We want a palm-sized quadcopter as an impulse buy for people who fly around the living room. Figure on 200,000 a year, and the craft alone has to leave the factory at $6 or less. The handset and the USB charging lead already exist. The handset talks at 2.4 GHz, and I'd like 25 m of range from it. The lead gives 4.2 V at 0.2 A and ends in a two-pin PicoBlade plug, 1.25 mm pitch. A charge should take under 45 minutes, and it mustn't charge while the craft is switched on.

It has to sit in a tray 72 mm square and 23 mm deep, propellers on and turned any way. Keep it under 16 g, because it will hit people. It runs on 3.7 V, draws about 4.1 W in lively flying, and should keep that up for 0.08 hours, so just under five minutes. Full throttle should lift at least one and a half times its weight, otherwise beginners can't catch a fall.

It will be flown into walls and knocked off tables, say 0.75 m onto a hard floor, and it should fly again afterwards. Broken propellers are the usual complaint, so the customer must be able to change one by hand. Our repair desk should be able to open the body and replace a motor or the battery without breaking anything. I want it to look like a finished toy: glossy, closed, no wires in view. How it's made and who makes it is up to you.

---

**Lift from a 72 mm square**

Mass decides most things here, so I start with lift. At the 16 g limit, one and a half times the weight is 24 g, or 6 g a rotor. The craft comes to about 15.3 g, which needs 3.8 g a rotor to hover.

Cost settles the motor type. A brushless motor needs six transistors to drive it, a brushed one needs a single MOSFET and a diode. On four motors that is 24 transistors against 4. I take coreless brushed motors of size 0612: a 6 mm can, 12 mm long, with a 0.8 mm shaft.

If neighbouring propellers pass 2 mm apart, the tray allows 35 mm propellers. For equal thrust, torque rises with diameter, so a 35 mm propeller on the bare shaft takes 1.25 times the torque of a 28 mm one, and copper heat goes up 1.56 times. Gears would cure that and save at most a fifth of the ideal hover power, but they cost four gear pairs, four more shafts with bearings, and mesh losses. I press 28 mm propellers straight on the shafts.

At full throttle each motor takes 0.41 A. Cell, leads and main switch have 0.28 ohm and each winding 2.2 ohm, so 3.7 − 1.64 × 0.28 − 0.41 × 2.2 = 2.34 V is left for speed. At 60,000 rpm for 3.7 V that makes 38,000 rpm. The propeller needs 0.22 mN m there; the motor stalls at 0.85. I estimate 6 g of thrust a rotor, to be measured on a stand with the guard ring on. The motor's own sleeves carry the rotor, so the airframe needs no bearings.

The shafts stand on a 37 mm square. The blades sweep 65 × 65 mm, and the discs cover little more than the arms and the corners of the body. Propellers of one hand share a diagonal. With one hand at the tail and the other at the nose, pitch and yaw would be the same command.

Fingers could reach bare blades, so each propeller turns inside a guard ring of 31 mm, 3 mm high and 0.8 mm thick, 0.7 mm clear of the blade tips. Three spokes under the blades carry it from a collar on the motor's cap. The four weigh about 1.2 g with spokes and collars, which is 8% of the craft, and they still fit the tray. Whether a blade still cuts from above or below, or when a finger bends the ring inward, has to be tested.

**Two shells with the board between them**

A bare circuit board could be the whole frame, with motors glued to its corners. That is the cheapest layout, but it leaves the wires in view and sends every crash into the board. I use two shells that part at 10.6 mm above the floor, with an X-shaped board clamped between their screw bosses.

The motor column sets the height: 0.8 mm of closed floor in the foot, without which the motor's leads would show from below, 1 mm under the can for those leads, 12 mm of can, 0.25 mm of end play, a 0.75 mm floor in the cap, a 0.4 mm gap and a 6 mm hub. That adds up to 21.2 mm. Beside it there is room for the cell under the board at no cost in height.

The cell is a 100 mAh lithium polymer pouch. 4.1 W at 3.7 V is 1.1 A, and 0.08 hours of that uses 89 mAh. With all four propellers blocked on a full cell, 4.2 V across 0.28 + 2.2/4 ohm gives 5 A. That is right at the cell's burst rating, and with the cell down to 3.3 V it is only 4 A, so a 6 A trip would never end such a stall. I order the cell with a trip at 3.5 A. A jump from hover to full throttle on a full cell takes 2.8 A, but one from rest would take 5 A, so the firmware, which isn't part of this design, must open the common throttle over at least 0.1 s, which keeps that to about 2.6 A.

One blocked propeller takes 2.5 A in all and passes the trip. At full throttle it pulls the supply down by a further (2.5 − 1.64) × 0.28 = 0.24 V. When such a sag lasts 0.3 s, the firmware must cut all four motors until the throttle is closed; the blocked winding warms by about 23 K in that time. At part throttle the sag is smaller, so the limits there have to be set on the first boards, with each propeller blocked in turn.

The cell's place is under the board. It stands on foam tape with 0.9 mm free above it there, enough for 0.2 mm of tolerance and 10% of swelling. A wall behind and three ribs in front stop it from sliding.

The charging socket sits on top of the board at the tail. Its top is at 13.7 mm, while the canopy's slope is down to 12.2 mm at the socket's mouth, so the canopy gets a small hood there. The slide switch is below the socket. It is rated 0.3 A and could never carry the motors' 1.64 A, so in its on position it only drives the gate of a main switch MOSFET. In its off position it connects the socket's minus to the cell, so the craft can't charge while on.

**Holding a motor and taking a blow on its hub**

Each motor is pushed down into a foot. Three thin ribs, on a 5.8 mm circle for a 6.0 mm can, grip its lower 1.5 mm, and three ledges carry it. The canopy's cap closes the pocket above. No glue is needed, so a motor comes out again.

The hard case is a fall onto one hub. 15.3 g from 0.75 m brings 0.113 J; stopped within 2 mm, that averages 56 N. The lower arm takes it first. Once it has given 0.4 mm, the hub stands on the floor of the cap and the canopy's arm helps. I put the two at about 16 N and 23 N, estimates still to be tested. That falls short of 56 N, so such a fall may mark an arm. Both arms must get deeper and heavier; how much has to be worked out from the peak force, up to twice the average, which is 59 N at 16 g. To help the lower arm, the screws stand only 7.9 mm from the motor axes, and a keel ties each screw well to its foot.

**Moulds without slides**

At this volume both shells are injection moulded in ABS, which gives gloss from a polished tool. The cost aim shapes them. The feet have sixteen windows facing four ways, and the belly has seven vents a side; an eighth at the tail would give a glimpse of the cell's leads. With slides, that tool would be expensive. Instead the mould halves close on each other along faces that lean 3 degrees, and a plain two-plate mould is enough. The canopy's socket opening runs down to the seam for the same reason. The guard rings hang over the canopy's slope and would need slides if they were moulded on, so they are separate pieces of ABS. Walls are 0.8 mm in the lower shell and about 1 mm in the canopy, and go down to about 0.7 mm round the motors, as thin as I trust these moulds to fill.

The propellers are PA6, which bends where a stiffer plastic would snap. A blade weighs about 0.024 g with its centre 7.2 mm out. At 38,000 rpm it pulls 2.7 N on 1.5 mm² at the hub, or 1.8 MPa. Blades are about 0.5 mm thick so that they fill; thinner ones would have less drag. Three lands in the hub's bore grip the shaft, and about 20 N takes the propeller off. That friction at 0.4 mm radius holds 8 mN m, nine times the stall torque.

**Wires, antenna and assembly**

The board's arms end 4.6 mm short of the shafts. Two 0.4 mm leads leave each motor downward, rise in a duct on the foot's inner side and loop down into holes in the board. They and the two cell leads are soldered from above. Plugs would add cost and weight at five places.

The antenna is 31 mm of copper wire, a quarter wave at 2.4 GHz, bent to run along the board's left edge where there is no copper.

The board is built first, with switch, socket and antenna. Motors go into the lower shell, then tape and cell, then the board. The leads are soldered, the cell's last. The canopy, with the guard rings already on its tapered caps and held by solvent cement, drops over the shafts, four 1.2 × 4 screws go in from below, and the propellers go on last because their hubs don't pass the caps. Repair runs backwards: propellers, screws, canopy, then unsolder.

**Against the brief**

- Tray: met, 68 × 68 × 21.2 mm in 72 × 72 × 23 mm, with the blades inside the rings whichever way they are turned.
- Under 16 g: to be tested; estimated at 15.3 g. The deeper arms and a larger cell must share the last 0.7 g; at 2.9 g for 100 mAh, the cell takes about 0.6 g of it. That leaves 0.1 g for the arms, so something else may have to get lighter.
- 3.7 V: met. 4.1 W for 0.08 hours: missed on paper, and to be tested. The cell holds 11 mAh more than that needs, but flying as lively as a 13 g craft does on 4.1 W takes about 25 more at 15.3 g and 32 more at 16 g, so the cell must be larger. At the same width and height, 121 mAh makes it 3.6 mm longer, for which the belly has no room; belly and cell have to be laid out anew together.
- Lift of 1.5 times the weight: to be tested; 24 g estimated, 1.6 times 15.3 g and only just 1.5 times 16 g.
- Charge under 45 minutes: to be tested; 100 mAh at 0.2 A is 30 minutes before the taper, and the 121 mAh needed at 16 g would be 36.
- Plug, and no charging while on: met, with a two-pin PicoBlade socket of 1.25 mm pitch, whose minus reaches the cell only in the switch's off position.
- 25 m range: to be tested. The antenna match has to be tuned on the first boards.
- Table fall: missed on paper, 39 N against 56 N, or 59 N at 16 g, and to be tested. A flat landing on one hub is the weak spot. The guard rings and their cemented collars have to be tried in falls too, and against walls, which the rings meet first.
- Propeller by hand: to be tested, at about 20 N and with the rings round it.
- Repair: to be tested. The board has to be unsoldered before the cell comes out, and the crushed ribs grip a second motor less.
- Glossy and closed: met, apart from the vents, the LEDs' holes and the foot windows, where the motor cans show.
- No wires in view: met. The feet have 0.8 mm of closed floor under the motor leads, and the vents end in front of the wall behind the cell, with the cell's leads beyond it.
- $6: not costed. Brushed direct drive, slide-free moulds, a single board and soldered leads serve it; four guard rings to mould and cement count against it. Parts, moulds and assembly have to be priced at 200,000 a year before release.

**Weak arms and a small cell**

The model below has neither the deeper arms nor the larger cell yet. Both hold up its release.

design.py (build123d, millimetres) builds the pieces and their assembly, and ends with product, the parts list, where each made piece names the folder of its shop programs. Its other words: bodies: what moves as one, the first standing still; joins: how the copies of a body hold; joints: a tree, each at 0 in the pose drawn; holds_by: the pair that keeps a setting, or hand, or load; stops: copies that meet at the end of a range; cables: drawn only; order: each copy with the way it comes from, and how far; show: about six seconds of the product at work; yearly: how many are made in a year; spec: the ratings, loads, sizes and flows of such a product; drives: what moves each axis; balances: it walks, flies, swims or balances.

FILE: design.py
"""Nano quadcopter: two moulded shells round an X-shaped board, four coreless motors, four three-blade propellers in guard rings."""

import functools
import math

from build123d import *


# ---------------------------------------------------------------- airframe; the nose points to +y
SHAFT_PITCH = 37
HALF = SHAFT_PITCH / 2
ARM = HALF * math.sqrt(2)  # from the middle to a shaft
ARM_ANGLES = (225, 315, 45, 135)  # rear left, rear right, front right, front left
SEAM = 9.8
WALL, CANOPY_WALL = 0.8, 0.9  # as thin as the moulds fill
WAIST_X, WAIST_Y, ARM_END_R = 11, 13.1, 3.2

# Level sections of the canopy: height, half waist in x and in y; then where the arms' flanks end (reach, shift
# toward nose or tail, half width), and how far their tips are drawn out beyond that.
CANOPY_ROWS = [
    (SEAM, WAIST_X, WAIST_Y, ARM, 0, ARM_END_R, 4.0),
    (10.6, 10.87, 12.93, 24.0, 0.15, 2.75, 5.0),
    (11.4, 10.5, 12.45, 21.0, 0.3, 2.5, 6.4),
    (12.2, 9.8, 11.65, 17.4, 0.45, 2.55, 7.3),
    (12.8, 9.05, 10.7, 14.3, 0.52, 2.7, 7.2),
    (13.3, 8.2, 9.6, 11.4, 0.54, 2.87, 6.3),
    (13.7, 7.15, 8.35, 8.6, 0.52, 2.97, 5.0),
    (14.0, 6.0, 7.0, 6.1, 0.48, 2.9, 3.7),
    (14.2, 4.8, 5.5, 4.0, 0.4, 2.6, 2.4),
    (14.33, 3.2, 3.7, 2.2, 0.3, 1.95, 1.3),
    (14.39, 1.5, 1.7, 0.9, 0.15, 0.95, 0.55),
]
# The same for its inside, 1 mm further in
CANOPY_ROOM_ROWS = [
    (SEAM, 10.05, 12.15, ARM, 0, 2.2, 2.7),
    (10.5, 9.86, 11.88, 23.2, 0.2, 1.7, 3.9),
    (11.1, 9.48, 11.4, 19.9, 0.36, 1.6, 4.7),
    (11.65, 8.92, 10.7, 16.5, 0.5, 1.83, 5.6),
    (12.15, 8.2, 9.75, 13.4, 0.54, 2.12, 5.4),
    (12.53, 7.42, 8.73, 10.6, 0.53, 2.4, 4.6),
    (12.85, 6.38, 7.5, 7.9, 0.48, 2.5, 3.6),
    (13.05, 5.4, 6.3, 5.7, 0.43, 2.42, 2.7),
    (13.2, 4.26, 4.9, 3.7, 0.37, 2.17, 1.9),
    (13.29, 2.97, 3.45, 2.2, 0.3, 1.73, 1.2),
    (13.34, 1.6, 1.85, 1.0, 0.15, 1.0, 0.6),
]
COLLAR_R, COLLAR_TOP, COLLAR_BOTTOM, POD_BLEND = 4.4, 11.2, 8.05, 0.5
CAP_R, CAP_TOP, CAP_EDGE, CAP_HOLE = 3.6, 15, 0.4, 3.6  # a small edge leaves the guard ring's collar enough of the taper
CAP_ROOT_R = 3.9
HOOD_W, HOOD_TOP, HOOD_REAR, HOOD_FRONT = 5.9, 14.1, -13, -4.5
SHOULDER_W, SHOULDER_TOP = 8.4, 13
SOCKET_GAP_TOP = 13.05
SOCKET_GAP_W = 4.7
LIP_LENGTH, LIP_THICK, LIP_DEPTH, LIP_GAP = 4, 0.6, 0.7, 0.1
BOSS_D, PILOT_D, PILOT_TOP = 2.8, 0.95, 12.4  # the screw grips two diameters and stops 0.5 short
CAP_PLAY, CAP_END_PLAY = 0.12, 0.25  # round the motor's can, and over it, which takes a can 0.2 too long
# A blow on a propeller closes this gap; its hub then stands on the floor of the cap's hole, and both shells carry it
HUB_GAP, CAP_FLOOR_T, CAP_FLOOR_HOLE = 0.4, 0.75, 2.2

TRAY_BOTTOM, TRAY_EDGE = 7.2, 1.6
SHUT_OFF = 3  # degrees, where the mould's halves close on each other in vents and windows
BELLY_W, BELLY_L, BELLY_BOTTOM, BELLY_CORNER, BELLY_EDGE = 17.7, 25.8, 0.5, 3.4, 2.4
VENT_COUNT, VENT_PITCH, VENT_W, VENT_TOP = 7, 2.6, 1.5, 5  # none at the tail, where the cell's leads would show
VENT_INNER = 6.7  # how far from the middle the vents end under the belly
FOOT_R, FOOT_TOP_R, RIB_R, RIB_TOP_R = 3.7, 3.92, 3.95, 4.15
FOOT_BOTTOM = -0.8  # a closed floor under the motor's leads, which run just above z = 0
LIFT = -FOOT_BOTTOM  # all pieces, joints and leads are placed so much higher, and the feet stand on the floor
FOOT_EDGE, RIB_W = 1, 2.1
DUCT_R, DUCT_W, DUCT_EDGE = 4.5, 2.8, 1.8
WINDOW_W, WINDOW_TOP, WINDOW_INNER = 1.6, 6, 2.7
# The core closes each window with a land that leans at the shut-off angle: its half section at the foot's floor
LAND = [(2.83, 0.55), (2.94, 0.75), (2.94, WINDOW_W / 2 + 0.1)]
LEDGE_R, LEDGE_W, FOOT_HOLE, LEAD_WAY = 2.2, 1.2, 3.4, 1.2
SWITCH_GAP_W, SWITCH_GAP_BOTTOM = 3.4, 7.25
SCREW_X, SCREW_Y, SCREW_SEAT, SCREW_HOLE = 12.5, 13.3, 7.9, 1.6  # as near to the pods as the motors' leads allow
WELL_D, WELL_RIM_D, WELL_BOTTOM, KEEL_W = 2.7, 4.4, 6.3, 1.8  # a keel ties the rim of each screw's well to the foot
SCREW_D, SCREW_L, SCREW_HEAD_D, SCREW_HEAD_H = 1.2, 4, 2.3, 1
LED_REACH, LED_SIDE, LED_WINDOW = 14.6, 0.9, 1.1

# ---------------------------------------------------------------- coreless motor 0612; z = 0 at its end cap
MOTOR_D, MOTOR_L, MOTOR_Z = 6, 12, 1  # the can, without its bearing nose
FOOT_BORE, GRIP_D = MOTOR_D, MOTOR_D - 0.2  # three ribs are crushed by the can's lower end
GRIP_W, GRIP_L, GUIDE_L, GRIP_SPREAD, SEAT_L = 0.3, 1.5, 6, 112, 2
CAN_WALL, CAN_EDGE, NOSE_H, END_CAP_H, SPIGOT_TOP = 0.25, 0.4, 0.5, 0.15, 1.8
TUBE_D, SLEEVE_D, SLEEVE_L, TUBE_BOTTOM = 2, 1.5, 1.2, 3.8
MAGNET_D, MAGNET_L = 4.4, 7.3
CUP_D, CUP_WALL, CUP_BOTTOM, CUP_TOP, COMMUTATOR_D = 5.3, 0.3, 2.6, 11.2, 1.4
SHAFT_D, SHAFT_BOTTOM, SHAFT_TOP = 0.8, 0.9, 16.5
CAP_ROOF = MOTOR_Z + MOTOR_L + CAP_END_PLAY
CAP_FLOOR = CAP_ROOF + CAP_FLOOR_T

# ---------------------------------------------------------------- guard ring; z = 0 at the foot of its collar
GUARD_Z, GUARD_D, GUARD_T, GUARD_LOW, GUARD_H = 13.3, 31, 0.8, 1.5, 3
GUARD_COLLAR_R, SPOKE_COUNT, SPOKE_W, SPOKE_LOW, SPOKE_TOP = 4.5, 3, 1, 0.9, 1.8

# ---------------------------------------------------------------- propeller; z = 0 at the foot of its hub
HUB_Z, HUB_TOP = CAP_FLOOR + HUB_GAP, 20.4
HUB_D, HUB_H, HUB_DOME, HUB_TIP_D = 3, HUB_TOP - HUB_Z, 1.55, 1.1
DIMPLE_D, DIMPLE_DEPTH = 0.6, 0.1  # the gate's mark lies in it
HUB_BORE, HUB_GRIP_D = SHAFT_D + 0.04, SHAFT_D - 0.05  # three lands grip the shaft; on and off by hand, with about 20 N
HUB_BORE_DEPTH = MOTOR_Z + SHAFT_TOP - HUB_Z
BLADES, CAMBER = 3, 0.06
# The share of a section's thickness along its chord: rounded at both edges
BLADE_FORM = [(0, 0.45), (0.04, 0.82), (0.13, 0.99), (0.3, 1), (0.5, 1), (0.7, 1), (0.87, 0.9), (1, 0.45)]
BLADE_ROWS = [
    (0.8, (-0.85, 3.9), (1.0, 2.55), 0.6),
    (2.2, (-1.1, 3.95), (1.6, 2.15), 0.55),
    (4.0, (-1.4, 3.9), (2.1, 1.9), 0.53),
    (6.5, (-1.6, 3.72), (2.4, 1.88), 0.52),
    (9.0, (-1.5, 3.5), (2.25, 2.1), 0.52),
    (11.3, (-1.25, 3.3), (1.8, 2.35), 0.52),
    (12.8, (-1.0, 3.16), (1.35, 2.54), 0.49),
    (13.5, (-0.78, 3.08), (1.0, 2.66), 0.46),
    (13.85, (-0.48, 3.0), (0.63, 2.75), 0.45),
    (14.0, (-0.17, 2.93), (0.3, 2.83), 0.45),
]
BLADE_ANGLES = (55, 85, 16, 11)

# ---------------------------------------------------------------- electrics
BOARD_T, BOARD_TOP, BOARD_GAP = 0.8, SEAM - 0.3, 0.2
BOARD_Z = BOARD_TOP - BOARD_T
BOARD_REACH, BOARD_CORNER = ARM - 4.6, 0.6  # its arms end short of the motors, where their leads come up
PAD_REACH, PAD_SHIFT, PAD_SIDE = ARM - 5.7, 0.47, 0.8  # the holes for the motors' leads, either side of the arm's middle
# Charging socket: Molex PicoBlade 53261-0271, two pins at 1.25 pitch.
SOCKET_Y, SOCKET_W, SOCKET_H, SOCKET_MOUTH, SOCKET_BACK, SOCKET_PITCH = -9.85, 4.25, 3.4, -2.6, 1.6, 1.25
EAR_W, EAR_L, EAR_H, MOUTH_DEPTH, PIN_W, PIN_H, PIN_Z = 6, 2.6, 1.9, 3.2, 0.3, 0.5, 1.9
EAR_Y, TAB_SPAN, TAB_L, TAB_H, TAB_T = -0.5, 7.65, 2.2, 1.5, 0.2
# Slide switch: on the PCM12 pad pattern, without pegs.
SWITCH_Y, SWITCH_W, SWITCH_H, SWITCH_FRONT, SWITCH_BACK = -10.1, 6.7, 1.4, -1.6, 1
KNOB_W, KNOB_L, KNOB_H, SWITCH_TRAVEL, SLIDER_W = 1.3, 2, 0.9, 1.5, 3.6
CHIP_W, CHIP_H, CHIP_Y = 5, 0.55, -2.9
# The cell lies 0.9 under a bare part of the board: room for 0.2 of tolerance and 10% of swelling.
CELL_W, CELL_L, CELL_H, CELL_Y, CELL_ROUND, CELL_EDGE = 15, 17, 6, 1.3, 1.8, 0.6
TERRACE_L, TERRACE_W, TERRACE_H, TERRACE_Z = 3, 11, 3, 1.7
PAD_W, PAD_L, PAD_T, PAD_CORNER = 11, 15, 0.5, 1  # foam tape between the cell and the belly's floor
BELLY_FLOOR = BELLY_BOTTOM + WALL
CELL_Z = BELLY_FLOOR + PAD_T
CRADLE_T, CRADLE_TOP, CRADLE_GAP, STOP_COUNT, STOP_PITCH = 0.9, 6, 0.2, 3, 3.6  # a wall behind the cell's body, ribs before it
CELL_PAD_X, CELL_PAD_Y = 6, -10.9  # the holes for the cell's leads
# A quarter wave at 2.4 GHz. It runs along the left edge, where the board has no copper, and ends over the rear arm
ANTENNA_D, ANTENNA_X, ANTENNA_Y, ANTENNA_RISE, ANTENNA_BEND = 0.5, 1.2, 10.2, 1.9, 1
ANTENNA_FOOT = 0.2  # its cut end stays so far inside its hole, away from the cell
ANTENNA_LEGS = ((198, 10), (270, 12.5), (235, 6.5))  # heading and length
BARE_X, BARE_Y = -5.8, 5  # where the copper ends under the antenna
MOTOR_LEAD_D, MOTOR_LEAD_HOLE, CELL_LEAD_D, LEAD_HOLE = 0.4, 0.5, 0.8, 0.7

BASE = (Align.CENTER, Align.CENTER, Align.MIN)


def on_arm(angle, reach, side=0, z=0):
    """A point so far out along an arm, and so far to its left."""
    return Vector(reach, side, z).rotate(Axis.Z, angle)


PODS = [Location(on_arm(a, ARM), (0, 0, a)) for a in ARM_ANGLES]  # x points away from the middle
SCREWS = [(sx * SCREW_X, sy * SCREW_Y) for sx, sy in ((-1, -1), (1, -1), (1, 1), (-1, 1))]
NOSEWARD = (1, -1, 1, -1)  # each arm's middle lies to this side of its diagonal, toward nose or tail
LIPS = [(0, WAIST_X - WALL), (90, WAIST_Y - WALL), (180, WAIST_X - WALL)]  # direction, and the wall that each lies against


def lead_holes(angle, way):
    """A motor's plus and minus, at the end of its arm of the board."""
    return [on_arm(angle, PAD_REACH, way * (PAD_SHIFT + side)) for side in (PAD_SIDE, -PAD_SIDE)]


def star(z, waist_x, waist_y, reach, shift, end_r, tip):
    """The outline of body and arms at one height: four hollow sides, tangent to the rounded ends of the arms."""
    centre = on_arm(45, reach, shift)

    def side(waist, out, along):
        turn = 2 * math.atan((out + end_r - waist) / along)
        end = Vector(out + end_r * math.cos(turn), along - end_r * math.sin(turn))
        pull = (end.X - waist) / (0.75 * math.sin(turn))
        inner = end - Vector(math.sin(turn), math.cos(turn)) * pull
        return [Vector(end.X, -end.Y, z), Vector(inner.X, -inner.Y, z), Vector(inner.X, inner.Y, z), Vector(end.X, end.Y, z)]

    pair = [side(waist_x, centre.X, centre.Y), side(waist_y, centre.Y, centre.X)]
    sides = [[p.rotate(Axis.Z, 90 * k) for p in points] for k, points in enumerate(pair * 2)]
    edges = []
    for this, following in zip(sides, sides[1:] + sides[:1]):
        a, b = this[3], following[0]
        edges.append(Edge.make_bezier(*this))
        edges.append(Edge.make_bezier(a, a + (a - this[2]).normalized() * tip, b + (b - following[1]).normalized() * tip, b))
    return Wire(edges)


def plan(z, inset=0):
    """The outline at the seam, so far inside it."""
    end_r = ARM_END_R - inset
    return Face(star(z, WAIST_X - inset, WAIST_Y - inset, ARM, 0, end_r, 1.25 * end_r))


def turned(points):
    """A solid of revolution about z from (r, z) corners; a third number rounds that corner."""
    with BuildPart() as part:
        with BuildSketch(Plane.XZ) as profile:
            Polygon(*[p[:2] for p in points], align=None)
            for r, z, radius in (p for p in points if len(p) == 3):
                fillet(profile.vertices().sort_by_distance((r, z, 0))[0], radius)
        revolve(axis=Axis.Z)
    return part.part


def drafted(width, length, z0, z1, draft, at=(0, 0)):
    """A block with that footprint at z0, which narrows toward z1."""
    less = 2 * abs(z1 - z0) * math.tan(math.radians(draft))
    return Solid.make_loft([Wire.make_rect(width - d, length - d, Plane((*at, z))) for d, z in ((0, z0), (less, z1))], ruled=True)


# ---------------------------------------------------------------- canopy
@functools.cache
def canopy_outside():
    with BuildPart() as hood:
        add(drafted(HOOD_W + 0.2, HOOD_FRONT - HOOD_REAR, SEAM, HOOD_TOP, 2, (0, (HOOD_FRONT + HOOD_REAR) / 2)))
        fillet([e for e in hood.edges() if e.center().Z > SEAM + 0.1], 0.4)
    with BuildPart() as shoulders:
        add(drafted(SHOULDER_W + 0.2, HOOD_FRONT - HOOD_REAR - 0.1, SEAM, SHOULDER_TOP, 2, (0, (HOOD_FRONT + HOOD_REAR) / 2)))
        fillet(shoulders.edges().group_by(Axis.Z)[-1].filter_by(Axis.Y), 1.2)
        fillet([e for e in shoulders.faces().sort_by(Axis.Y)[0].edges() if e.center().Z > SEAM + 0.1], 0.4)
    pod = turned([(0, SEAM), (COLLAR_R, SEAM), (COLLAR_R - 0.03, COLLAR_TOP - 0.4, 0.8), (CAP_ROOT_R, COLLAR_TOP + 0.3, 0.6),
                  (CAP_R, CAP_TOP, CAP_EDGE), (CAP_HOLE / 2 + 0.03, CAP_TOP), (CAP_HOLE / 2, CAP_FLOOR), (0, CAP_FLOOR)])
    with BuildPart() as outside:
        add(Solid.make_loft([star(*row) for row in CANOPY_ROWS]))
        with Locations(*PODS):
            add(pod)
        necks = [e for e in outside.edges(Select.NEW) if e.center().Z > SEAM + 0.05]
        fillet(necks, POD_BLEND)
        add(shoulders.part)
        add(hood.part)
    return outside.part


@functools.cache
def canopy_room():
    """What the core forms: the hollow, less its bosses and the roots of its lips."""
    bore, hole = (MOTOR_D + CAP_PLAY) / 2, CAP_FLOOR_HOLE / 2
    pod = turned([(0, SEAM), (bore + 0.4, SEAM), (bore + 0.03, SEAM + 0.7), (bore, CAP_ROOF, CAN_EDGE - 0.1), (hole + 0.15, CAP_ROOF),
                  (hole + 0.02, CAP_ROOF + 0.15), (hole, CAP_FLOOR), (0, CAP_FLOOR)])
    with BuildPart() as ears:
        add(drafted(EAR_W + 2 * (TAB_T + BOARD_GAP), EAR_L + 0.8, SEAM, SHOULDER_TOP - CANOPY_WALL, 1, (0, SOCKET_Y + EAR_Y)))
        fillet(ears.edges().group_by(Axis.Z)[-1].filter_by(Axis.Y), 0.5)
    with BuildPart() as room:
        add(Solid.make_loft([star(*row) for row in CANOPY_ROOM_ROWS]))
        with Locations(*PODS):
            add(pod)
        add(ears.part)
        add(drafted(SOCKET_GAP_W, 8, SEAM, SOCKET_GAP_TOP, 1, (0, SOCKET_Y)))
        with Locations(*[(x, y, SEAM) for x, y in SCREWS]):
            Cone(BOSS_D / 2, BOSS_D / 2 + 0.08, HOOD_TOP - SEAM, align=BASE, mode=Mode.SUBTRACT)
            Cylinder(PILOT_D / 2, PILOT_TOP - SEAM, align=BASE)
        for angle, wall in LIPS:
            add(drafted(3, LIP_LENGTH, SEAM, HOOD_TOP, -1, (wall - LIP_GAP - LIP_THICK + 1.5, 0)), rotation=(0, 0, angle), mode=Mode.SUBTRACT)
    return room.part


@functools.cache
def canopy_lips():
    """Below the seam: three lips that locate the canopy in the lower shell, and the bosses' ends, which press on the board."""
    with BuildPart() as lips:
        for angle, wall in LIPS:
            add(drafted(LIP_THICK, LIP_LENGTH, SEAM, SEAM - LIP_DEPTH, 5, (wall - LIP_GAP - LIP_THICK / 2, 0)), rotation=(0, 0, angle))
        with Locations(*SCREWS):
            add(turned([(PILOT_D / 2 + 0.1, BOARD_TOP), (BOSS_D / 2 - 0.02, BOARD_TOP), (BOSS_D / 2, SEAM), (PILOT_D / 2, SEAM), (PILOT_D / 2, BOARD_TOP + 0.1)]))
    return lips.part


def make_canopy():
    with BuildPart() as canopy:
        add(canopy_outside())
        add(canopy_room(), mode=Mode.SUBTRACT)
        add(canopy_lips())
    return canopy.part


# ---------------------------------------------------------------- guard ring
def make_guard_ring():
    """Three spokes carry it from below the blades; its collar is cemented on the taper of a cap."""
    def cap_r(z):
        root = COLLAR_TOP + 0.3
        return CAP_ROOT_R + (CAP_R - CAP_ROOT_R) * (GUARD_Z + z - root) / (CAP_TOP - root)

    r, top = GUARD_D / 2, GUARD_LOW + GUARD_H
    with BuildPart() as guard:
        add(turned([(cap_r(0), 0), (GUARD_COLLAR_R, 0), (GUARD_COLLAR_R - 0.03, SPOKE_TOP), (cap_r(SPOKE_TOP), SPOKE_TOP)]))
        with PolarLocations((r + GUARD_COLLAR_R) / 2 - 0.3, SPOKE_COUNT):
            add(drafted(r - GUARD_COLLAR_R, SPOKE_W, SPOKE_LOW, SPOKE_TOP, 1))
        add(turned([(r - GUARD_T, GUARD_LOW), (r, GUARD_LOW), (r - 0.04, top, 0.3), (r - GUARD_T + 0.04, top, 0.3)]))
    return guard.part


# ---------------------------------------------------------------- lower shell
def belly(inset):
    with BuildPart() as part:
        with BuildSketch(Plane.XY.offset(BOARD_Z)):
            RectangleRounded(BELLY_W - 2 * inset, BELLY_L - 2 * inset, BELLY_CORNER - inset)
        extrude(amount=BELLY_BOTTOM + inset - BOARD_Z, taper=SHUT_OFF)
        fillet(part.edges().group_by(Axis.Z)[0], BELLY_EDGE - inset)
    return part.part


def tray(inset):
    """The underside of body and arms, rounded off toward its flat bottom."""
    edge, bottom = TRAY_EDGE - inset, TRAY_BOTTOM + inset
    with BuildPart() as part:
        extrude(plan(bottom, inset), amount=SEAM - bottom, dir=(0, 0, 1))
        fillet(part.edges().group_by(Axis.Z)[0], edge)
    return part.part


def strip(profile, width):
    """A strip of a turned shape, on the inner side of a foot."""
    with BuildPart() as part:
        add(turned(profile))
        add(drafted(6, width, SEAM, -1, 0.7, (-3, 0)), mode=Mode.INTERSECT)
    return part.part


@functools.cache
def shell_outside():
    low, top = FOOT_BOTTOM + 0.3, COLLAR_BOTTOM + 0.5
    with BuildPart() as ribs:
        add(drafted(12, RIB_W + 0.1, top, -1, 0.7, (3, 0)))
        add(drafted(RIB_W + 0.1, 12, top, -1, 0.7))
        add(turned([(0, low), (RIB_R, low, FOOT_EDGE), (RIB_TOP_R, top), (0, top)]), mode=Mode.INTERSECT)
    with BuildPart() as foot:
        add(turned([(0, FOOT_BOTTOM), (FOOT_R, FOOT_BOTTOM, FOOT_EDGE), (FOOT_TOP_R, COLLAR_BOTTOM - 0.4, 0.5), (COLLAR_R - 0.03, COLLAR_BOTTOM + 0.4, 0.8),
                    (COLLAR_R, SEAM), (0, SEAM)]))
        add(ribs.part)
        add(strip([(0, low), (DUCT_R - 0.1, low, DUCT_EDGE), (DUCT_R, top), (0, top)], DUCT_W))
        add(drafted(3, KEEL_W, TRAY_BOTTOM + 0.3, WELL_BOTTOM, 2, (-DUCT_R - 1.2, 0)))
    with BuildPart() as outside:
        add(tray(0))
        add(belly(0))
        with Locations(*PODS):
            add(foot.part)
        with Locations(*SCREWS):
            add(turned([(0, WELL_BOTTOM), (WELL_D / 2 + 0.3, WELL_BOTTOM), (WELL_RIM_D / 2, TRAY_BOTTOM - 0.2),
                        (WELL_RIM_D / 2 + 0.02, TRAY_BOTTOM + 0.3), (0, TRAY_BOTTOM + 0.3)]))
    return outside.part


def window_land():
    """Its edges stand clear of the can, so that no flash lies in the motor's seat; above the window they run on as two fine grooves."""
    def section(z, out):
        half = [(x + out, y + z / 60) for x, y in [(0, LAND[-1][1]), *LAND[::-1]]]
        return Wire.make_polygon([(x, y, z) for x, y in half] + [(x, -y, z) for x, y in half[::-1]])

    lean = (WINDOW_TOP - WALL) * math.tan(math.radians(SHUT_OFF))
    return Solid.make_loft([section(WALL, 0), section(WINDOW_TOP, lean), section(SEAM, lean + 0.08)], ruled=True)


def cradle():
    """The stops at both ends of the cell's body; its tabs pass through the wall behind it, and touch nothing."""
    end = CELL_L / 2 + CRADLE_GAP
    with BuildPart() as stops:
        add(drafted(BELLY_W + 2, CRADLE_T, BELLY_BOTTOM, CRADLE_TOP, 0.6, (0, CELL_Y - end - CRADLE_T / 2)))
        add(drafted(TERRACE_W + 0.8, 3, CRADLE_TOP + 0.5, CELL_Z + TERRACE_Z - CRADLE_GAP, 1, (0, CELL_Y - end)), mode=Mode.SUBTRACT)
        with GridLocations(STOP_PITCH, 0, STOP_COUNT, 1):
            add(drafted(CRADLE_T, 3, BELLY_BOTTOM, CRADLE_TOP, 0.6, (0, CELL_Y + end + 1.5)))
    return stops.part


@functools.cache
def shell_room():
    """What the core forms: the hollow of belly, arms and feet and the notch for switch and plug, less the screw bosses and the cradle."""
    bore, grip_top, guide_top = FOOT_BORE / 2, MOTOR_Z + GRIP_L, MOTOR_Z + GUIDE_L
    with BuildPart() as rib:
        with BuildSketch(Plane.XZ):
            Polygon((GRIP_D / 2, 0), (bore + 0.25, 0), (bore + 0.25, guide_top + 1.4), (bore - 0.01, guide_top), (bore - 0.01, grip_top + 0.8),
                    (GRIP_D / 2, grip_top), align=None)
        extrude(amount=GRIP_W / 2, both=True)
    with BuildPart() as foot:
        add(turned([(0, 0), (FOOT_HOLE / 2, 0), (FOOT_HOLE / 2 + 0.02, WALL), (bore, WALL), (bore, MOTOR_Z + SEAT_L), (bore + 0.03, MOTOR_Z + SEAT_L + 0.1),
                    (bore + 0.14, SEAM - 0.8), (bore + 0.5, SEAM), (0, SEAM)]))
        with PolarLocations(bore, 4, start_angle=45):
            add(drafted(1, WINDOW_W, WALL, WINDOW_TOP, 0), mode=Mode.SUBTRACT)
        with PolarLocations(0, 4, start_angle=45):
            add(window_land())
        for k in (-1, 0, 1):
            add(rib.part, rotation=(0, 0, k * GRIP_SPREAD), mode=Mode.SUBTRACT)
        way = DUCT_R - WALL  # the duct in which the motor's leads rise
        add(strip([(0, 0), (way - 0.65, 0), (way - 0.6, 0.5), (way - 0.08, MOTOR_Z + 0.3), (way, TRAY_BOTTOM + 0.3),
                  (way + 0.5, BOARD_Z - 0.3), (0, BOARD_Z - 0.3)], LEAD_WAY + 0.2))
        with PolarLocations(LEDGE_R + 0.5, 3, start_angle=-90, angular_range=270):  # the motor stands on three ledges
            add(drafted(1, LEDGE_W, WALL, MOTOR_Z, 2), mode=Mode.SUBTRACT)
    with BuildPart() as room:
        add(tray(WALL))
        add(belly(WALL))
        add(cradle(), mode=Mode.SUBTRACT)
        with Locations(*PODS):
            add(foot.part)
        add(drafted(SWITCH_GAP_W + 0.1, 4, SEAM, SWITCH_GAP_BOTTOM, 1, (0, -WAIST_Y)))
        add(drafted(SOCKET_GAP_W, 4, SEAM, BOARD_TOP - 0.1, 1, (0, -WAIST_Y)))
        with Locations(*[(x, y, TRAY_BOTTOM) for x, y in SCREWS]):
            Cone(WELL_D / 2 + 0.6, WELL_D / 2 + 0.5, BOARD_Z - TRAY_BOTTOM, align=BASE, mode=Mode.SUBTRACT)
    return room.part


@functools.cache
def shell_openings():
    """What the cavity forms from below: vents, foot windows, screw wells and the LEDs' windows."""
    with BuildPart() as openings:
        with Locations((0, VENT_PITCH / 2)), GridLocations(2 * VENT_INNER + 5, VENT_PITCH, 2, VENT_COUNT):
            add(drafted(5, VENT_W + 0.1, 0, VENT_TOP, 1))
        with Locations(*PODS), PolarLocations(WINDOW_INNER + 1.1, 4, start_angle=45):
            add(drafted(2.2, WINDOW_W + 0.1, FOOT_BOTTOM - 0.5, WINDOW_TOP, 0.7))
        with Locations(*SCREWS):
            add(turned([(0, WELL_BOTTOM - 0.3), (WELL_D / 2 + 0.04, WELL_BOTTOM - 0.3), (WELL_D / 2, SCREW_SEAT), (SCREW_HOLE / 2 + 0.02, SCREW_SEAT),
                        (SCREW_HOLE / 2, BOARD_Z), (0, BOARD_Z)]))
        with Locations(*[on_arm(a, LED_REACH, way * LED_SIDE, TRAY_BOTTOM - 0.5) for a, way in zip(ARM_ANGLES, NOSEWARD)]):
            Cone(LED_WINDOW / 2 + 0.05, LED_WINDOW / 2, WALL + 0.6, align=BASE)
    return openings.part


def make_lower_shell():
    with BuildPart() as shell:
        add(shell_outside())
        add(shell_room(), mode=Mode.SUBTRACT)
        add(shell_openings(), mode=Mode.SUBTRACT)
    return shell.part


# ---------------------------------------------------------------- propellers
def blade_line(row):
    """Leading edge, crown and trailing edge of a blade section's middle line."""
    radius, lead, trail, _ = row
    a, b = Vector(radius, *lead), Vector(radius, *trail)
    return a, (a + b) / 2 + Vector(0, 0, CAMBER * (b - a).length), b


def blade_section(row):
    a, crown, b = blade_line(row)
    middle = Edge.make_bezier(a, 2 * crown - (a + b) / 2, b)
    half = Vector(0, 0, row[3] / 2 * (b - a).length / (b.Y - a.Y))
    upper, lower = ([middle @ along + half * share * side for along, share in BLADE_FORM] for side in (1, -1))
    steps = [math.sqrt(along) for along, _ in BLADE_FORM]
    return Wire([Edge.make_spline(upper, parameters=steps), Edge.make_line(upper[-1], lower[-1]),
                 Edge.make_spline(lower, parameters=steps), Edge.make_line(lower[0], upper[0])])


def blade():
    return Solid.make_loft([blade_section(row) for row in BLADE_ROWS])


def hub():
    r, shoulder = HUB_D / 2, HUB_H - HUB_DOME
    with BuildPart() as part:
        with BuildSketch(Plane.XZ):
            with BuildLine():
                Polyline((HUB_TIP_D / 2, HUB_H), (DIMPLE_D / 2 + DIMPLE_DEPTH, HUB_H), (DIMPLE_D / 2, HUB_H - DIMPLE_DEPTH), (0, HUB_H - DIMPLE_DEPTH),
                         (0, 0), (r - 0.04, 0), (r, 1.8), (r, shoulder))
                TangentArc((r, shoulder), (HUB_TIP_D / 2, HUB_H), tangent=(0, 1))
            make_face()
        revolve(axis=Axis.Z)
    return part.part


def hub_bore():
    """The shaft's seat: blind, with three flats and a lead-in. The shaft's end stops on its floor, and the air leaves between the flats."""
    with BuildPart() as bore:
        with BuildSketch():
            Circle(HUB_BORE / 2)
            RegularPolygon(HUB_GRIP_D / 2, 3, major_radius=False, mode=Mode.INTERSECT)
        extrude(amount=HUB_BORE_DEPTH)
        Cone(HUB_BORE / 2 + 0.15, HUB_GRIP_D / 2 - 0.05, 0.7, align=BASE)
    return bore.part


def make_propeller_a():
    """Turns clockwise, seen from above."""
    with BuildPart() as propeller:
        add(hub())
        with PolarLocations(0, BLADES):
            add(blade())
        add(hub_bore(), mode=Mode.SUBTRACT)
    return propeller.part


def make_propeller_b():
    """Turns anticlockwise."""
    with BuildPart() as propeller:
        add(make_propeller_a())
        mirror(about=Plane.XZ, mode=Mode.REPLACE)
    return propeller.part


# ---------------------------------------------------------------- board, antenna, pad
def make_main_board():
    with BuildPart() as board:
        with BuildSketch() as outline:
            add(plan(0, WALL + BOARD_GAP))
            with PolarLocations(BOARD_REACH + MOTOR_D, 4, start_angle=45):
                Rectangle(2 * MOTOR_D, 2 * MOTOR_D, mode=Mode.SUBTRACT)
            fillet([v for v in outline.vertices() if Vector(v).length > BOARD_REACH], BOARD_CORNER)
            for angle, wall in LIPS:
                with Locations(Location(on_arm(angle, wall - LIP_GAP - LIP_THICK - BOARD_GAP + 1.5), (0, 0, angle))):
                    RectangleRounded(3, LIP_LENGTH + 1, 0.6, mode=Mode.SUBTRACT)
            with Locations(*[at for arm in zip(ARM_ANGLES, NOSEWARD) for at in lead_holes(*arm)]):
                Circle(MOTOR_LEAD_HOLE / 2, mode=Mode.SUBTRACT)
            with Locations(*SCREWS):
                Circle(SCREW_HOLE / 2, mode=Mode.SUBTRACT)
            with Locations((ANTENNA_X, ANTENNA_Y), (CELL_PAD_X, CELL_PAD_Y), (-CELL_PAD_X, CELL_PAD_Y)):
                Circle(LEAD_HOLE / 2, mode=Mode.SUBTRACT)
        extrude(amount=BOARD_T)
    return board.part


def make_antenna():
    """It stands in its hole in the board (z = 0 at the board's underside) and runs round under the canopy."""
    corners = [Vector(0, 0, ANTENNA_FOOT), Vector(0, 0, BOARD_T + ANTENNA_RISE)]
    for heading, length in ANTENNA_LEGS:
        corners.append(corners[-1] + on_arm(heading, length))
    with BuildPart() as antenna:
        with BuildLine() as path:
            FilletPolyline(*corners, radius=ANTENNA_BEND)
        with BuildSketch(Plane.XY.offset(ANTENNA_FOOT)):
            Circle(ANTENNA_D / 2)
        sweep(path=path.line)
    return antenna.part


def make_cell_pad():
    with BuildPart() as pad:
        with BuildSketch():
            RectangleRounded(PAD_W, PAD_L, PAD_CORNER)
        extrude(amount=PAD_T)
    return pad.part


# ---------------------------------------------------------------- bought parts
def make_motor_can():
    r, inner = MOTOR_D / 2, MOTOR_L - CAN_WALL
    return turned([(r - CAN_WALL, END_CAP_H), (r, END_CAP_H, 0.15), (r, MOTOR_L, CAN_EDGE), (TUBE_D / 2, MOTOR_L), (TUBE_D / 2, MOTOR_L + NOSE_H),
                   (SLEEVE_D / 2, MOTOR_L + NOSE_H), (SLEEVE_D / 2, TUBE_BOTTOM), (TUBE_D / 2, TUBE_BOTTOM), (TUBE_D / 2, inner),
                   (r - CAN_WALL, inner, CAN_EDGE - CAN_WALL)])


def make_motor_end_cap():
    r = MOTOR_D / 2
    return turned([(0, 0), (r - CAN_WALL, 0), (r - CAN_WALL, SPIGOT_TOP), (r - 1, SPIGOT_TOP), (r - 1, SHAFT_BOTTOM - 0.05), (0, SHAFT_BOTTOM - 0.05)])


def make_motor_magnet():
    with BuildPart() as magnet:
        Cylinder(MAGNET_D / 2, MAGNET_L, align=BASE)
        Hole(TUBE_D / 2)
    return magnet.part


def make_motor_sleeve():
    with BuildPart() as sleeve:
        Cylinder(SLEEVE_D / 2, SLEEVE_L, align=BASE)
        Hole(SHAFT_D / 2 + 0.02)
    return sleeve.part


def make_motor_shaft():
    with BuildPart() as shaft:
        with Locations((0, 0, SHAFT_BOTTOM)):
            Cylinder(SHAFT_D / 2, SHAFT_TOP - SHAFT_BOTTOM, align=BASE)
        chamfer(shaft.edges().filter_by(GeomType.CIRCLE), 0.08)
    return shaft.part


def make_motor_winding():
    """The copper cup with its commutator."""
    r, floor = CUP_D / 2, TUBE_BOTTOM - 0.1
    return turned([(SHAFT_D / 2, SHAFT_BOTTOM + 0.3), (COMMUTATOR_D / 2, SHAFT_BOTTOM + 0.3), (COMMUTATOR_D / 2, CUP_BOTTOM), (r, CUP_BOTTOM),
                   (r, CUP_TOP), (r - CUP_WALL, CUP_TOP), (r - CUP_WALL, CUP_BOTTOM + 0.6), (COMMUTATOR_D / 2, CUP_BOTTOM + 0.6),
                   (COMMUTATOR_D / 2, floor), (SHAFT_D / 2, floor)])


def make_socket_pin():
    """The blade in the mouth, and its tail on the board behind."""
    tip, back, low = SOCKET_MOUTH + 0.6, SOCKET_BACK, PIN_Z - PIN_H / 2
    with BuildPart() as pin:
        with BuildSketch(Plane.YZ):
            Polygon((tip, PIN_Z), (tip + 0.3, low), (back, low), (back, 0), (back + 1.2, 0), (back + 1.2, 0.25), (back + 0.4, 0.25),
                    (back + 0.4, low + PIN_H), (tip + 0.3, low + PIN_H), align=None)
        extrude(amount=PIN_W / 2, both=True)
    return pin.part


def make_socket_tab():
    """One of the two tabs that are soldered down and take the plug's force."""
    x = EAR_W / 2
    with BuildPart() as tab:
        with BuildSketch(Plane.XZ):
            Polygon((x, 0), (TAB_SPAN / 2, 0), (TAB_SPAN / 2, TAB_T), (x + TAB_T, TAB_T), (x + TAB_T, TAB_H), (x, TAB_H), align=None)
        extrude(amount=TAB_L / 2, both=True)
    return tab.part


def make_socket():
    """z = 0 on the board; the mouth looks to -y."""
    with BuildPart() as socket:
        with Locations((0, (SOCKET_MOUTH + SOCKET_BACK) / 2)):
            Box(SOCKET_W, SOCKET_BACK - SOCKET_MOUTH, SOCKET_H, align=BASE)
        with Locations((0, EAR_Y)):
            Box(EAR_W, EAR_L, EAR_H, align=BASE)
        with Locations((0, SOCKET_MOUTH, 0.5)):
            Box(SOCKET_W - 0.8, 2 * MOUTH_DEPTH, SOCKET_H - 0.9, align=BASE, mode=Mode.SUBTRACT)
        with Locations((0, SOCKET_MOUTH)):
            Box(0.4, 2 * MOUTH_DEPTH, 0.5, align=BASE, mode=Mode.SUBTRACT)  # keyway for the plug
        with Locations((0, SOCKET_BACK, PIN_Z)), GridLocations(SOCKET_PITCH, 0, 2, 1):
            Box(PIN_W, 3, PIN_H, mode=Mode.SUBTRACT)
    return socket.part


def make_switch_case():
    """z = 0 on the board's underside; the knob looks to -y."""
    with BuildPart() as case:
        with Locations((0, (SWITCH_FRONT + SWITCH_BACK) / 2, -SWITCH_H / 2)):
            Box(SWITCH_W, SWITCH_BACK - SWITCH_FRONT, SWITCH_H)
            Box(SLIDER_W + SWITCH_TRAVEL, SWITCH_BACK - SWITCH_FRONT - 0.6, KNOB_H + 0.1, mode=Mode.SUBTRACT)
        with Locations((0, SWITCH_FRONT, -SWITCH_H / 2)):
            Box(KNOB_W + SWITCH_TRAVEL + 0.2, 1, KNOB_H + 0.1, mode=Mode.SUBTRACT)
        with Locations(*[(x, SWITCH_BACK + 0.45, -0.075) for x in (2.25, -0.75, -2.25)]):
            Box(0.4, 0.9, 0.15)
        with Locations((0, (SWITCH_FRONT + SWITCH_BACK) / 2, -0.075)), GridLocations(SWITCH_W + 0.5, 2.2, 2, 2):  # the cover's solder tabs
            Box(0.5, 0.4, 0.15)
    return case.part


def make_switch_knob():
    with BuildPart() as knob:
        with Locations((0, (SWITCH_FRONT + SWITCH_BACK) / 2, -SWITCH_H / 2)):
            Box(SLIDER_W, SWITCH_BACK - SWITCH_FRONT - 0.7, KNOB_H)
        with Locations((0, SWITCH_FRONT, -SWITCH_H / 2)):
            Box(KNOB_W, 2 * KNOB_L, KNOB_H)
        fillet(knob.edges().filter_by(Axis.Z).group_by(Axis.Y)[0], 0.25)
    return knob.part


def make_processor():
    with BuildPart() as chip:
        Box(CHIP_W, CHIP_W, CHIP_H, align=BASE)
    return chip.part


def make_cell():
    """A foil pouch; its tabs and their protection lie folded under tape at the rear end."""
    with BuildPart() as cell:
        Box(CELL_W, CELL_L, CELL_H, align=BASE)
        fillet(cell.edges().filter_by(Axis.Y), CELL_ROUND)
        fillet(cell.faces().filter_by(Axis.Y).edges(), CELL_EDGE)
    return cell.part


def make_cell_tabs():
    with BuildPart() as tabs:
        with Locations((0, -(CELL_L + TERRACE_L) / 2, TERRACE_Z)):
            Box(TERRACE_W, TERRACE_L, TERRACE_H, align=BASE)
        fillet(tabs.edges().filter_by(Axis.X).group_by(Axis.Y)[0], 0.8)
    return tabs.part


def make_screw():
    with BuildPart() as screw:
        add(turned([(0, -SCREW_L), (0.1, -SCREW_L), (SCREW_D / 2, 0.8 * SCREW_D - SCREW_L), (SCREW_D / 2, 0), (SCREW_HEAD_D / 2, 0),
                    (SCREW_HEAD_D / 2, SCREW_HEAD_H, 0.45), (0, SCREW_HEAD_H)]))
        with Locations((0, 0, SCREW_HEAD_H)):
            Box(1.3, 0.3, 1, mode=Mode.SUBTRACT)
            Box(0.3, 1.3, 1, mode=Mode.SUBTRACT)
    return screw.part


if __name__ == "__main__":
    def at_shafts(z, angles=(0, 0, 0, 0)):
        return [Location(on_arm(a, ARM, z=LIFT + z), (0, 0, turn)) for a, turn in zip(ARM_ANGLES, angles)]

    propeller_a, propeller_b, screw = make_propeller_a(), make_propeller_b(), make_screw()
    guard_ring = make_guard_ring()
    can, end_cap, magnet, sleeve = make_motor_can(), make_motor_end_cap(), make_motor_magnet(), make_motor_sleeve()
    shaft, winding, socket_pin, socket_tab = make_motor_shaft(), make_motor_winding(), make_socket_pin(), make_socket_tab()
    hubs = at_shafts(HUB_Z, BLADE_ANGLES)
    assembly = Compound(children=[
        Location((0, 0, LIFT)) * make_lower_shell(),  # Lower shell-1
        Location((0, 0, LIFT)) * make_canopy(),  # Canopy-1
        Location((0, 0, LIFT + BOARD_Z)) * make_main_board(),  # Main board-1
        Location((0, CHIP_Y, LIFT + BOARD_TOP)) * make_processor(),  # Processor-1
        Location((0, SOCKET_Y, LIFT + BOARD_TOP)) * make_socket(),  # Charging socket-1
        *[Location((side * SOCKET_PITCH / 2, SOCKET_Y, LIFT + BOARD_TOP)) * socket_pin for side in (-1, 1)],  # Socket pin
        *[Location((0, SOCKET_Y + EAR_Y, LIFT + BOARD_TOP), (0, 0, turn)) * socket_tab for turn in (0, 180)],  # Socket tab
        Location((0, SWITCH_Y, LIFT + BOARD_Z)) * make_switch_case(),  # Switch case-1
        Location((SWITCH_TRAVEL / 2, SWITCH_Y, LIFT + BOARD_Z)) * make_switch_knob(),  # Switch knob-1
        Location((ANTENNA_X, ANTENNA_Y, LIFT + BOARD_Z)) * make_antenna(),  # Antenna-1
        Location((0, CELL_Y, LIFT + CELL_Z)) * make_cell(),  # Cell-1
        Location((0, CELL_Y, LIFT + CELL_Z)) * make_cell_tabs(),  # Cell tabs-1
        Location((0, CELL_Y, LIFT + BELLY_FLOOR)) * make_cell_pad(),  # Cell pad-1
        *[place * can for place in at_shafts(MOTOR_Z)],  # Motor can
        *[place * end_cap for place in at_shafts(MOTOR_Z)],  # Motor end cap
        *[place * magnet for place in at_shafts(MOTOR_Z + TUBE_BOTTOM + 0.2)],  # Motor magnet
        *[place * sleeve for z in (TUBE_BOTTOM, MOTOR_L + NOSE_H - SLEEVE_L) for place in at_shafts(MOTOR_Z + z)],  # Motor sleeve
        *[place * shaft for place in at_shafts(MOTOR_Z)],  # Motor shaft
        *[place * winding for place in at_shafts(MOTOR_Z)],  # Motor winding
        *[place * propeller_a for place in hubs[0::2]],  # Propeller A
        *[place * propeller_b for place in hubs[1::2]],  # Propeller B
        *[place * guard_ring for place in at_shafts(GUARD_Z, ARM_ANGLES)],  # Guard ring
        *[Location((x, y, LIFT + SCREW_SEAT), (180, 0, 0)) * screw for x, y in SCREWS],  # Screw
    ])


# ---------------------------------------------------------------- product
def xyz(v):
    return [round(c, 2) for c in v]


ROTORS = ("rear left rotor", "rear right rotor", "front right rotor", "front left rotor")
PROPELLERS = ("Propeller A-1", "Propeller B-1", "Propeller A-2", "Propeller B-2")
SPIN = (-1, 1, -1, 1)  # +1: anticlockwise from above
MOTOR = "coreless brushed DC motor 0612, 3.7 V 2 W, 2.2 ohm, 60000 rpm unloaded, 0.8 shaft"
SOCKET = "socket PicoBlade 53261-0271, right-angle SMD, 2 pins at 1.25, 1 A"
SWITCH = "slide switch SPDT, right-angle SMD, PCM12 pads, 2 mm knob, 6 V 0.3 A"
CELL = "lithium polymer pouch cell 601520, 3.7 V 100 mAh, 25C steady and 50C for 10 s, with protection circuit that trips at 3.5 A"
RED, GREY = "#d81c1e plastic", "#c3c7d0 plastic"
LEAD_COLOURS = {-1: ("red plastic", "blue plastic"), 1: ("white plastic", "black plastic")}
SOCKET_METAL = ("Socket pin-1", "Socket pin-2", "Socket tab-1", "Socket tab-2")
MOTOR_PARTS = [[f"Motor {part}-{k}" for part in ("can", "end cap", "magnet", "sleeve", "shaft", "winding")] + [f"Motor sleeve-{k + 4}"] for k in (1, 2, 3, 4)]


def motor_lead(angle, side, hole, finish):
    """Out of the end cap, along the slot in the foot's floor, up the duct, and in a slack loop down into its hole in the board."""
    bend, low, duct_at, apart = 3 * MOTOR_LEAD_D, MOTOR_Z - 0.5, ARM - 3.38, 0.22
    way = [((ARM + 0.8, 0.4, MOTOR_Z), (-1, 0, -0.8)), ((ARM - 0.6, 0.3, low), (-1, 0, 0)), ((duct_at + bend, apart, low), (-1, 0, 0)),
           ((duct_at, apart, low + bend), (0, 0, 1)), ((duct_at + 0.1, apart, BOARD_TOP), (0, 0, 1))]
    points = [(on_arm(angle, r, side * s, z), on_arm(angle, *d)) for (r, s, z), d in way]
    top, end = points[-1][0], hole + Vector(0, 0, BOARD_TOP)
    points += [((top + end) / 2 + Vector(0, 0, (end - top).length / 2), (end - top).normalized()), (end, (0, 0, -1))]
    return {"d": MOTOR_LEAD_D, "finish": finish, "through": [["airframe", xyz(at + Vector(0, 0, LIFT)), xyz(heading)] for at, heading in points]}


def cell_lead(side, finish):
    """From the end of the tabs in a slack bow round the switch, and up into its hole in the board."""
    end, z = CELL_Y - CELL_L / 2 - TERRACE_L, LIFT + CELL_Z + TERRACE_Z + 1
    return {"d": CELL_LEAD_D, "finish": finish,
            "through": [["airframe", xyz((side * 1, end, z)), [side, -0.6, 0]], ["airframe", xyz((side * 3.2, CELL_PAD_Y, z)), [side, 0, 0]],
                        ["airframe", xyz((side * CELL_PAD_X, CELL_PAD_Y, z + 2.8)), [0, 0, 1]], ["airframe", xyz((side * CELL_PAD_X, CELL_PAD_Y, LIFT + BOARD_Z)), [0, 0, 1]]]}


def run(turns, seconds, **more):
    return {"move": {name: 360 * spin * n for name, spin, n in zip(ROTORS, SPIN, turns)}, "seconds": seconds, **more}


product = {
    "name": "Nano quadcopter",
    "yearly": 200000,
    "pieces": {
        "Lower shell": {"folder": "lower_shell", "material": "ABS", "finish": RED},
        "Canopy": {"folder": "canopy", "material": "ABS", "finish": RED},
        "Guard ring": {"folder": "guard_ring", "material": "ABS", "finish": RED},
        "Propeller A": {"folder": "propeller_a", "material": "PA6", "finish": GREY},
        "Propeller B": {"folder": "propeller_b", "material": "PA6", "finish": GREY},
        "Main board": {"folder": "main_board", "material": "FR4", "finish": "#b01818 plastic"},
        "Antenna": {"folder": "antenna", "material": "copper", "finish": "copper"},
        "Cell pad": {"folder": "cell_pad", "material": "foam", "finish": "black foam"},
        "Processor": {"bought": "microcontroller STM32F031K4U6, UFQFPN 32", "finish": "black plastic", "grams": 0.04},
        "Charging socket": {"bought": SOCKET, "material": "PA6", "finish": "#d8d4c0 plastic", "grams": 0.06},
        "Socket pin": {"bought": SOCKET, "material": "phosphor bronze", "finish": "tin", "grams": 0.006},
        "Socket tab": {"bought": SOCKET, "material": "phosphor bronze", "finish": "tin", "grams": 0.008},
        "Switch case": {"bought": SWITCH, "finish": "nickel", "grams": 0.07},
        "Switch knob": {"bought": SWITCH, "material": "PA6", "finish": "#b89a48 plastic", "grams": 0.01},
        "Cell": {"bought": CELL, "finish": "aluminium", "grams": 2.7},
        "Cell tabs": {"bought": CELL, "finish": "#d99a12 plastic", "grams": 0.2},
        "Motor can": {"bought": MOTOR, "finish": "nickel", "grams": 0.46},
        "Motor end cap": {"bought": MOTOR, "material": "PA6", "finish": "white plastic", "grams": 0.05},
        "Motor magnet": {"bought": MOTOR, "finish": "dark grey paint", "grams": 0.62},
        "Motor sleeve": {"bought": MOTOR, "material": "sintered bronze", "finish": "bronze", "grams": 0.01},
        "Motor shaft": {"bought": MOTOR, "finish": "steel", "grams": 0.06},
        "Motor winding": {"bought": MOTOR, "material": "copper", "finish": "copper", "grams": 0.17},
        "Screw": {"bought": "TAPPING 1.2x4"},
    },
    "bodies": {
        "airframe": ["Lower shell-1"],
        **{name: [f"Motor shaft-{k}", f"Motor winding-{k}", propeller] for k, (name, propeller) in enumerate(zip(ROTORS, PROPELLERS), 1)},
        "switch knob": ["Switch knob-1"],
    },
    "joins": [
        *[[part, "Main board-1", "solder"] for part in ("Processor-1", *SOCKET_METAL, "Switch case-1", "Antenna-1")],
        ["Cell pad-1", "Lower shell-1", "glue"],  # by the tape's own adhesive, on both faces
        ["Cell pad-1", "Cell-1", "glue"],
        ["Cell tabs-1", "Cell-1", "glue"],  # welded to the cell's foils and taped down by its maker
        *[[f"Guard ring-{k}", "Canopy-1", "glue"] for k in (1, 2, 3, 4)],  # solvent cement, ABS on ABS
        *[[f"Motor can-{k}", "Lower shell-1", "press"] for k in (1, 2, 3, 4)],
        *[[propeller, f"Motor shaft-{k}", "press"] for k, propeller in enumerate(PROPELLERS, 1)],
    ],
    "joints": [
        *[{"name": name, "type": "hinge", "on": "airframe", "moves": name, "at": xyz(on_arm(a, ARM, z=LIFT + MOTOR_Z + MOTOR_L)), "axis": [0, 0, 1]}
          for name, a in zip(ROTORS, ARM_ANGLES)],
        {"name": "power switch", "type": "slide", "on": "airframe", "moves": "switch knob", "at": [0, SWITCH_Y, LIFT + BOARD_Z - SWITCH_H / 2],
         "axis": [1, 0, 0], "range": [-SWITCH_TRAVEL, 0], "holds_by": ["Switch knob-1", "Switch case-1"]},
    ],
    "stops": [{"joint": "power switch", "at": end, "between": ["Switch knob-1", "Switch case-1"]} for end in (-SWITCH_TRAVEL, 0)],
    # Direct drive, from a cell at 3.7 V with 0.28 ohm in itself, its leads and the main switch. Full throttle: 38,000 rpm, 0.22 mN m, 0.41 A,
    # 6 g of thrust a rotor, 1.6 times the weight. Hover: 30,000 rpm. Stall: 0.85 mN m.
    "drives": [{"joint": name, "by": [f"Motor can-{k}", f"Motor shaft-{k}"], "rated": 0.00022, "peak": 0.00085, "speed": 38000 * 6, "brake": False}
               for k, name in enumerate(ROTORS, 1)],
    "balances": True,
    # Rail VBAT: the cell, 3.7 V, 2.5 A steady and 5 A in bursts; red and black lead to BT1, then main switch Q5 (12 A) and the socket's plus.
    #   It gives 0.8 A in a hover, 1.1 A in lively flight, 1.7 A at full throttle, 2.2 A in a step from hover to full throttle (2.8 A on a full cell),
    #   2.5 A with one propeller blocked, and 5 A with all four blocked on a full cell.
    #   The firmware must cut the motors when the supply sags from a blocked propeller; the cell's own circuit trips at 3.5 A.
    # Rail VSW: VBAT through Q5, on an inner plane. The slide switch carries only Q5's gate current, 40 uA.
    #   Motors 1 to 4 (0.41 A each, 1.5 A stalled): plus on VSW, minus on MOSFET Q1 to Q4 (5.7 A) with a flyback diode; two leads each, to M1 to M4.
    #   It also feeds the regulator, the divider that watches the cell, and the two blue nose LEDs (3 mA each), which the processor pulls low.
    # Rail +3V0: regulator U4, 250 mA at most; processor U1, motion sensor U2 (I2C), radio U3 (SPI) with its antenna, the two red tail LEDs.
    # Charging: the socket, 4.2 V 0.2 A; the slide switch joins its minus to the cell only in the off position. The charge controller is in the
    #   USB lead, which is not part of the craft. The cell's own circuit cuts off on a short, overcharge or deep discharge.
    # Stop: with the switch off, Q5 cuts motors and logic from the cell. With the processor in reset, pull-downs hold Q1 to Q4 off.
    #   There are no brakes or encoders.
    # All leads are soldered in plated holes of the board, without plugs. The firmware and the handset are not part of this design.
    "cables": [
        *[motor_lead(a, side, hole, finish) for a, spin, way in zip(ARM_ANGLES, SPIN, NOSEWARD)
          for side, hole, finish in zip((way, -way), lead_holes(a, way), LEAD_COLOURS[spin])],
        cell_lead(1, "red plastic"),
        cell_lead(-1, "black plastic"),
    ],
    "order": [
        {"group": "controller", "steps": [
            {"put": ["Main board-1"]},
            {"put": ["Switch case-1", "Switch knob-1"], "from": [0, 0, -1], "travel": 5},
            {"put": ["Processor-1"], "from": [0, 0, 1], "travel": 5},
            {"put": ["Charging socket-1", *SOCKET_METAL], "from": [0, 0, 1], "travel": 5},
            {"put": ["Antenna-1"], "from": [0, 0, 1], "travel": 6},
        ]},
        {"group": "cover", "steps": [
            {"put": ["Canopy-1"]},
            {"put": [f"Guard ring-{k}" for k in (1, 2, 3, 4)], "from": [0, 0, 1], "travel": 10},
        ]},
        {"put": ["Lower shell-1"]},
        # Each motor is pressed home on its ledges by itself, in open view, with its leads drawn up along the can in the duct.
        *[{"put": parts, "from": [0, 0, 1], "travel": 15} for parts in MOTOR_PARTS],
        {"put": ["Cell pad-1"], "from": [0, 0, 1], "travel": 12},
        {"put": ["Cell-1", "Cell tabs-1"], "from": [0, 0, 1], "travel": 12},
        # The board is laid on its bosses, switched off. All leads are soldered in their holes from above: the motors' first, the cell's last.
        {"put": ["@controller"], "from": [0, 0, 1], "travel": 15},
        {"put": ["@cover"], "from": [0, 0, 1], "travel": 45},
        {"put": [f"Screw-{k}" for k in (1, 2, 3, 4)], "from": [0, 0, -1], "travel": 14},
        {"put": list(PROPELLERS), "from": [0, 0, 1], "travel": 55},
    ],
    "show": [
        {"move": {"power switch": -SWITCH_TRAVEL}, "seconds": 0.6},
        {"light": True, "seconds": 0.4},
        run((1, 1, 1, 1), 1),
        run((5, 5, 5, 5), 1.2, steady=True),
        run((9, 9, 8, 8), 1, steady=True),
        run((13, 12, 11, 12), 1, steady=True),
        run((17, 15, 15, 15), 1, steady=True),
    ],
    "spec": {"size": [SHAFT_PITCH + GUARD_D, SHAFT_PITCH + GUARD_D, HUB_TOP - FOOT_BOTTOM], "grams": 15.3, "volts": 3.7, "watts": 4.1, "run_hours": 0.08},
}
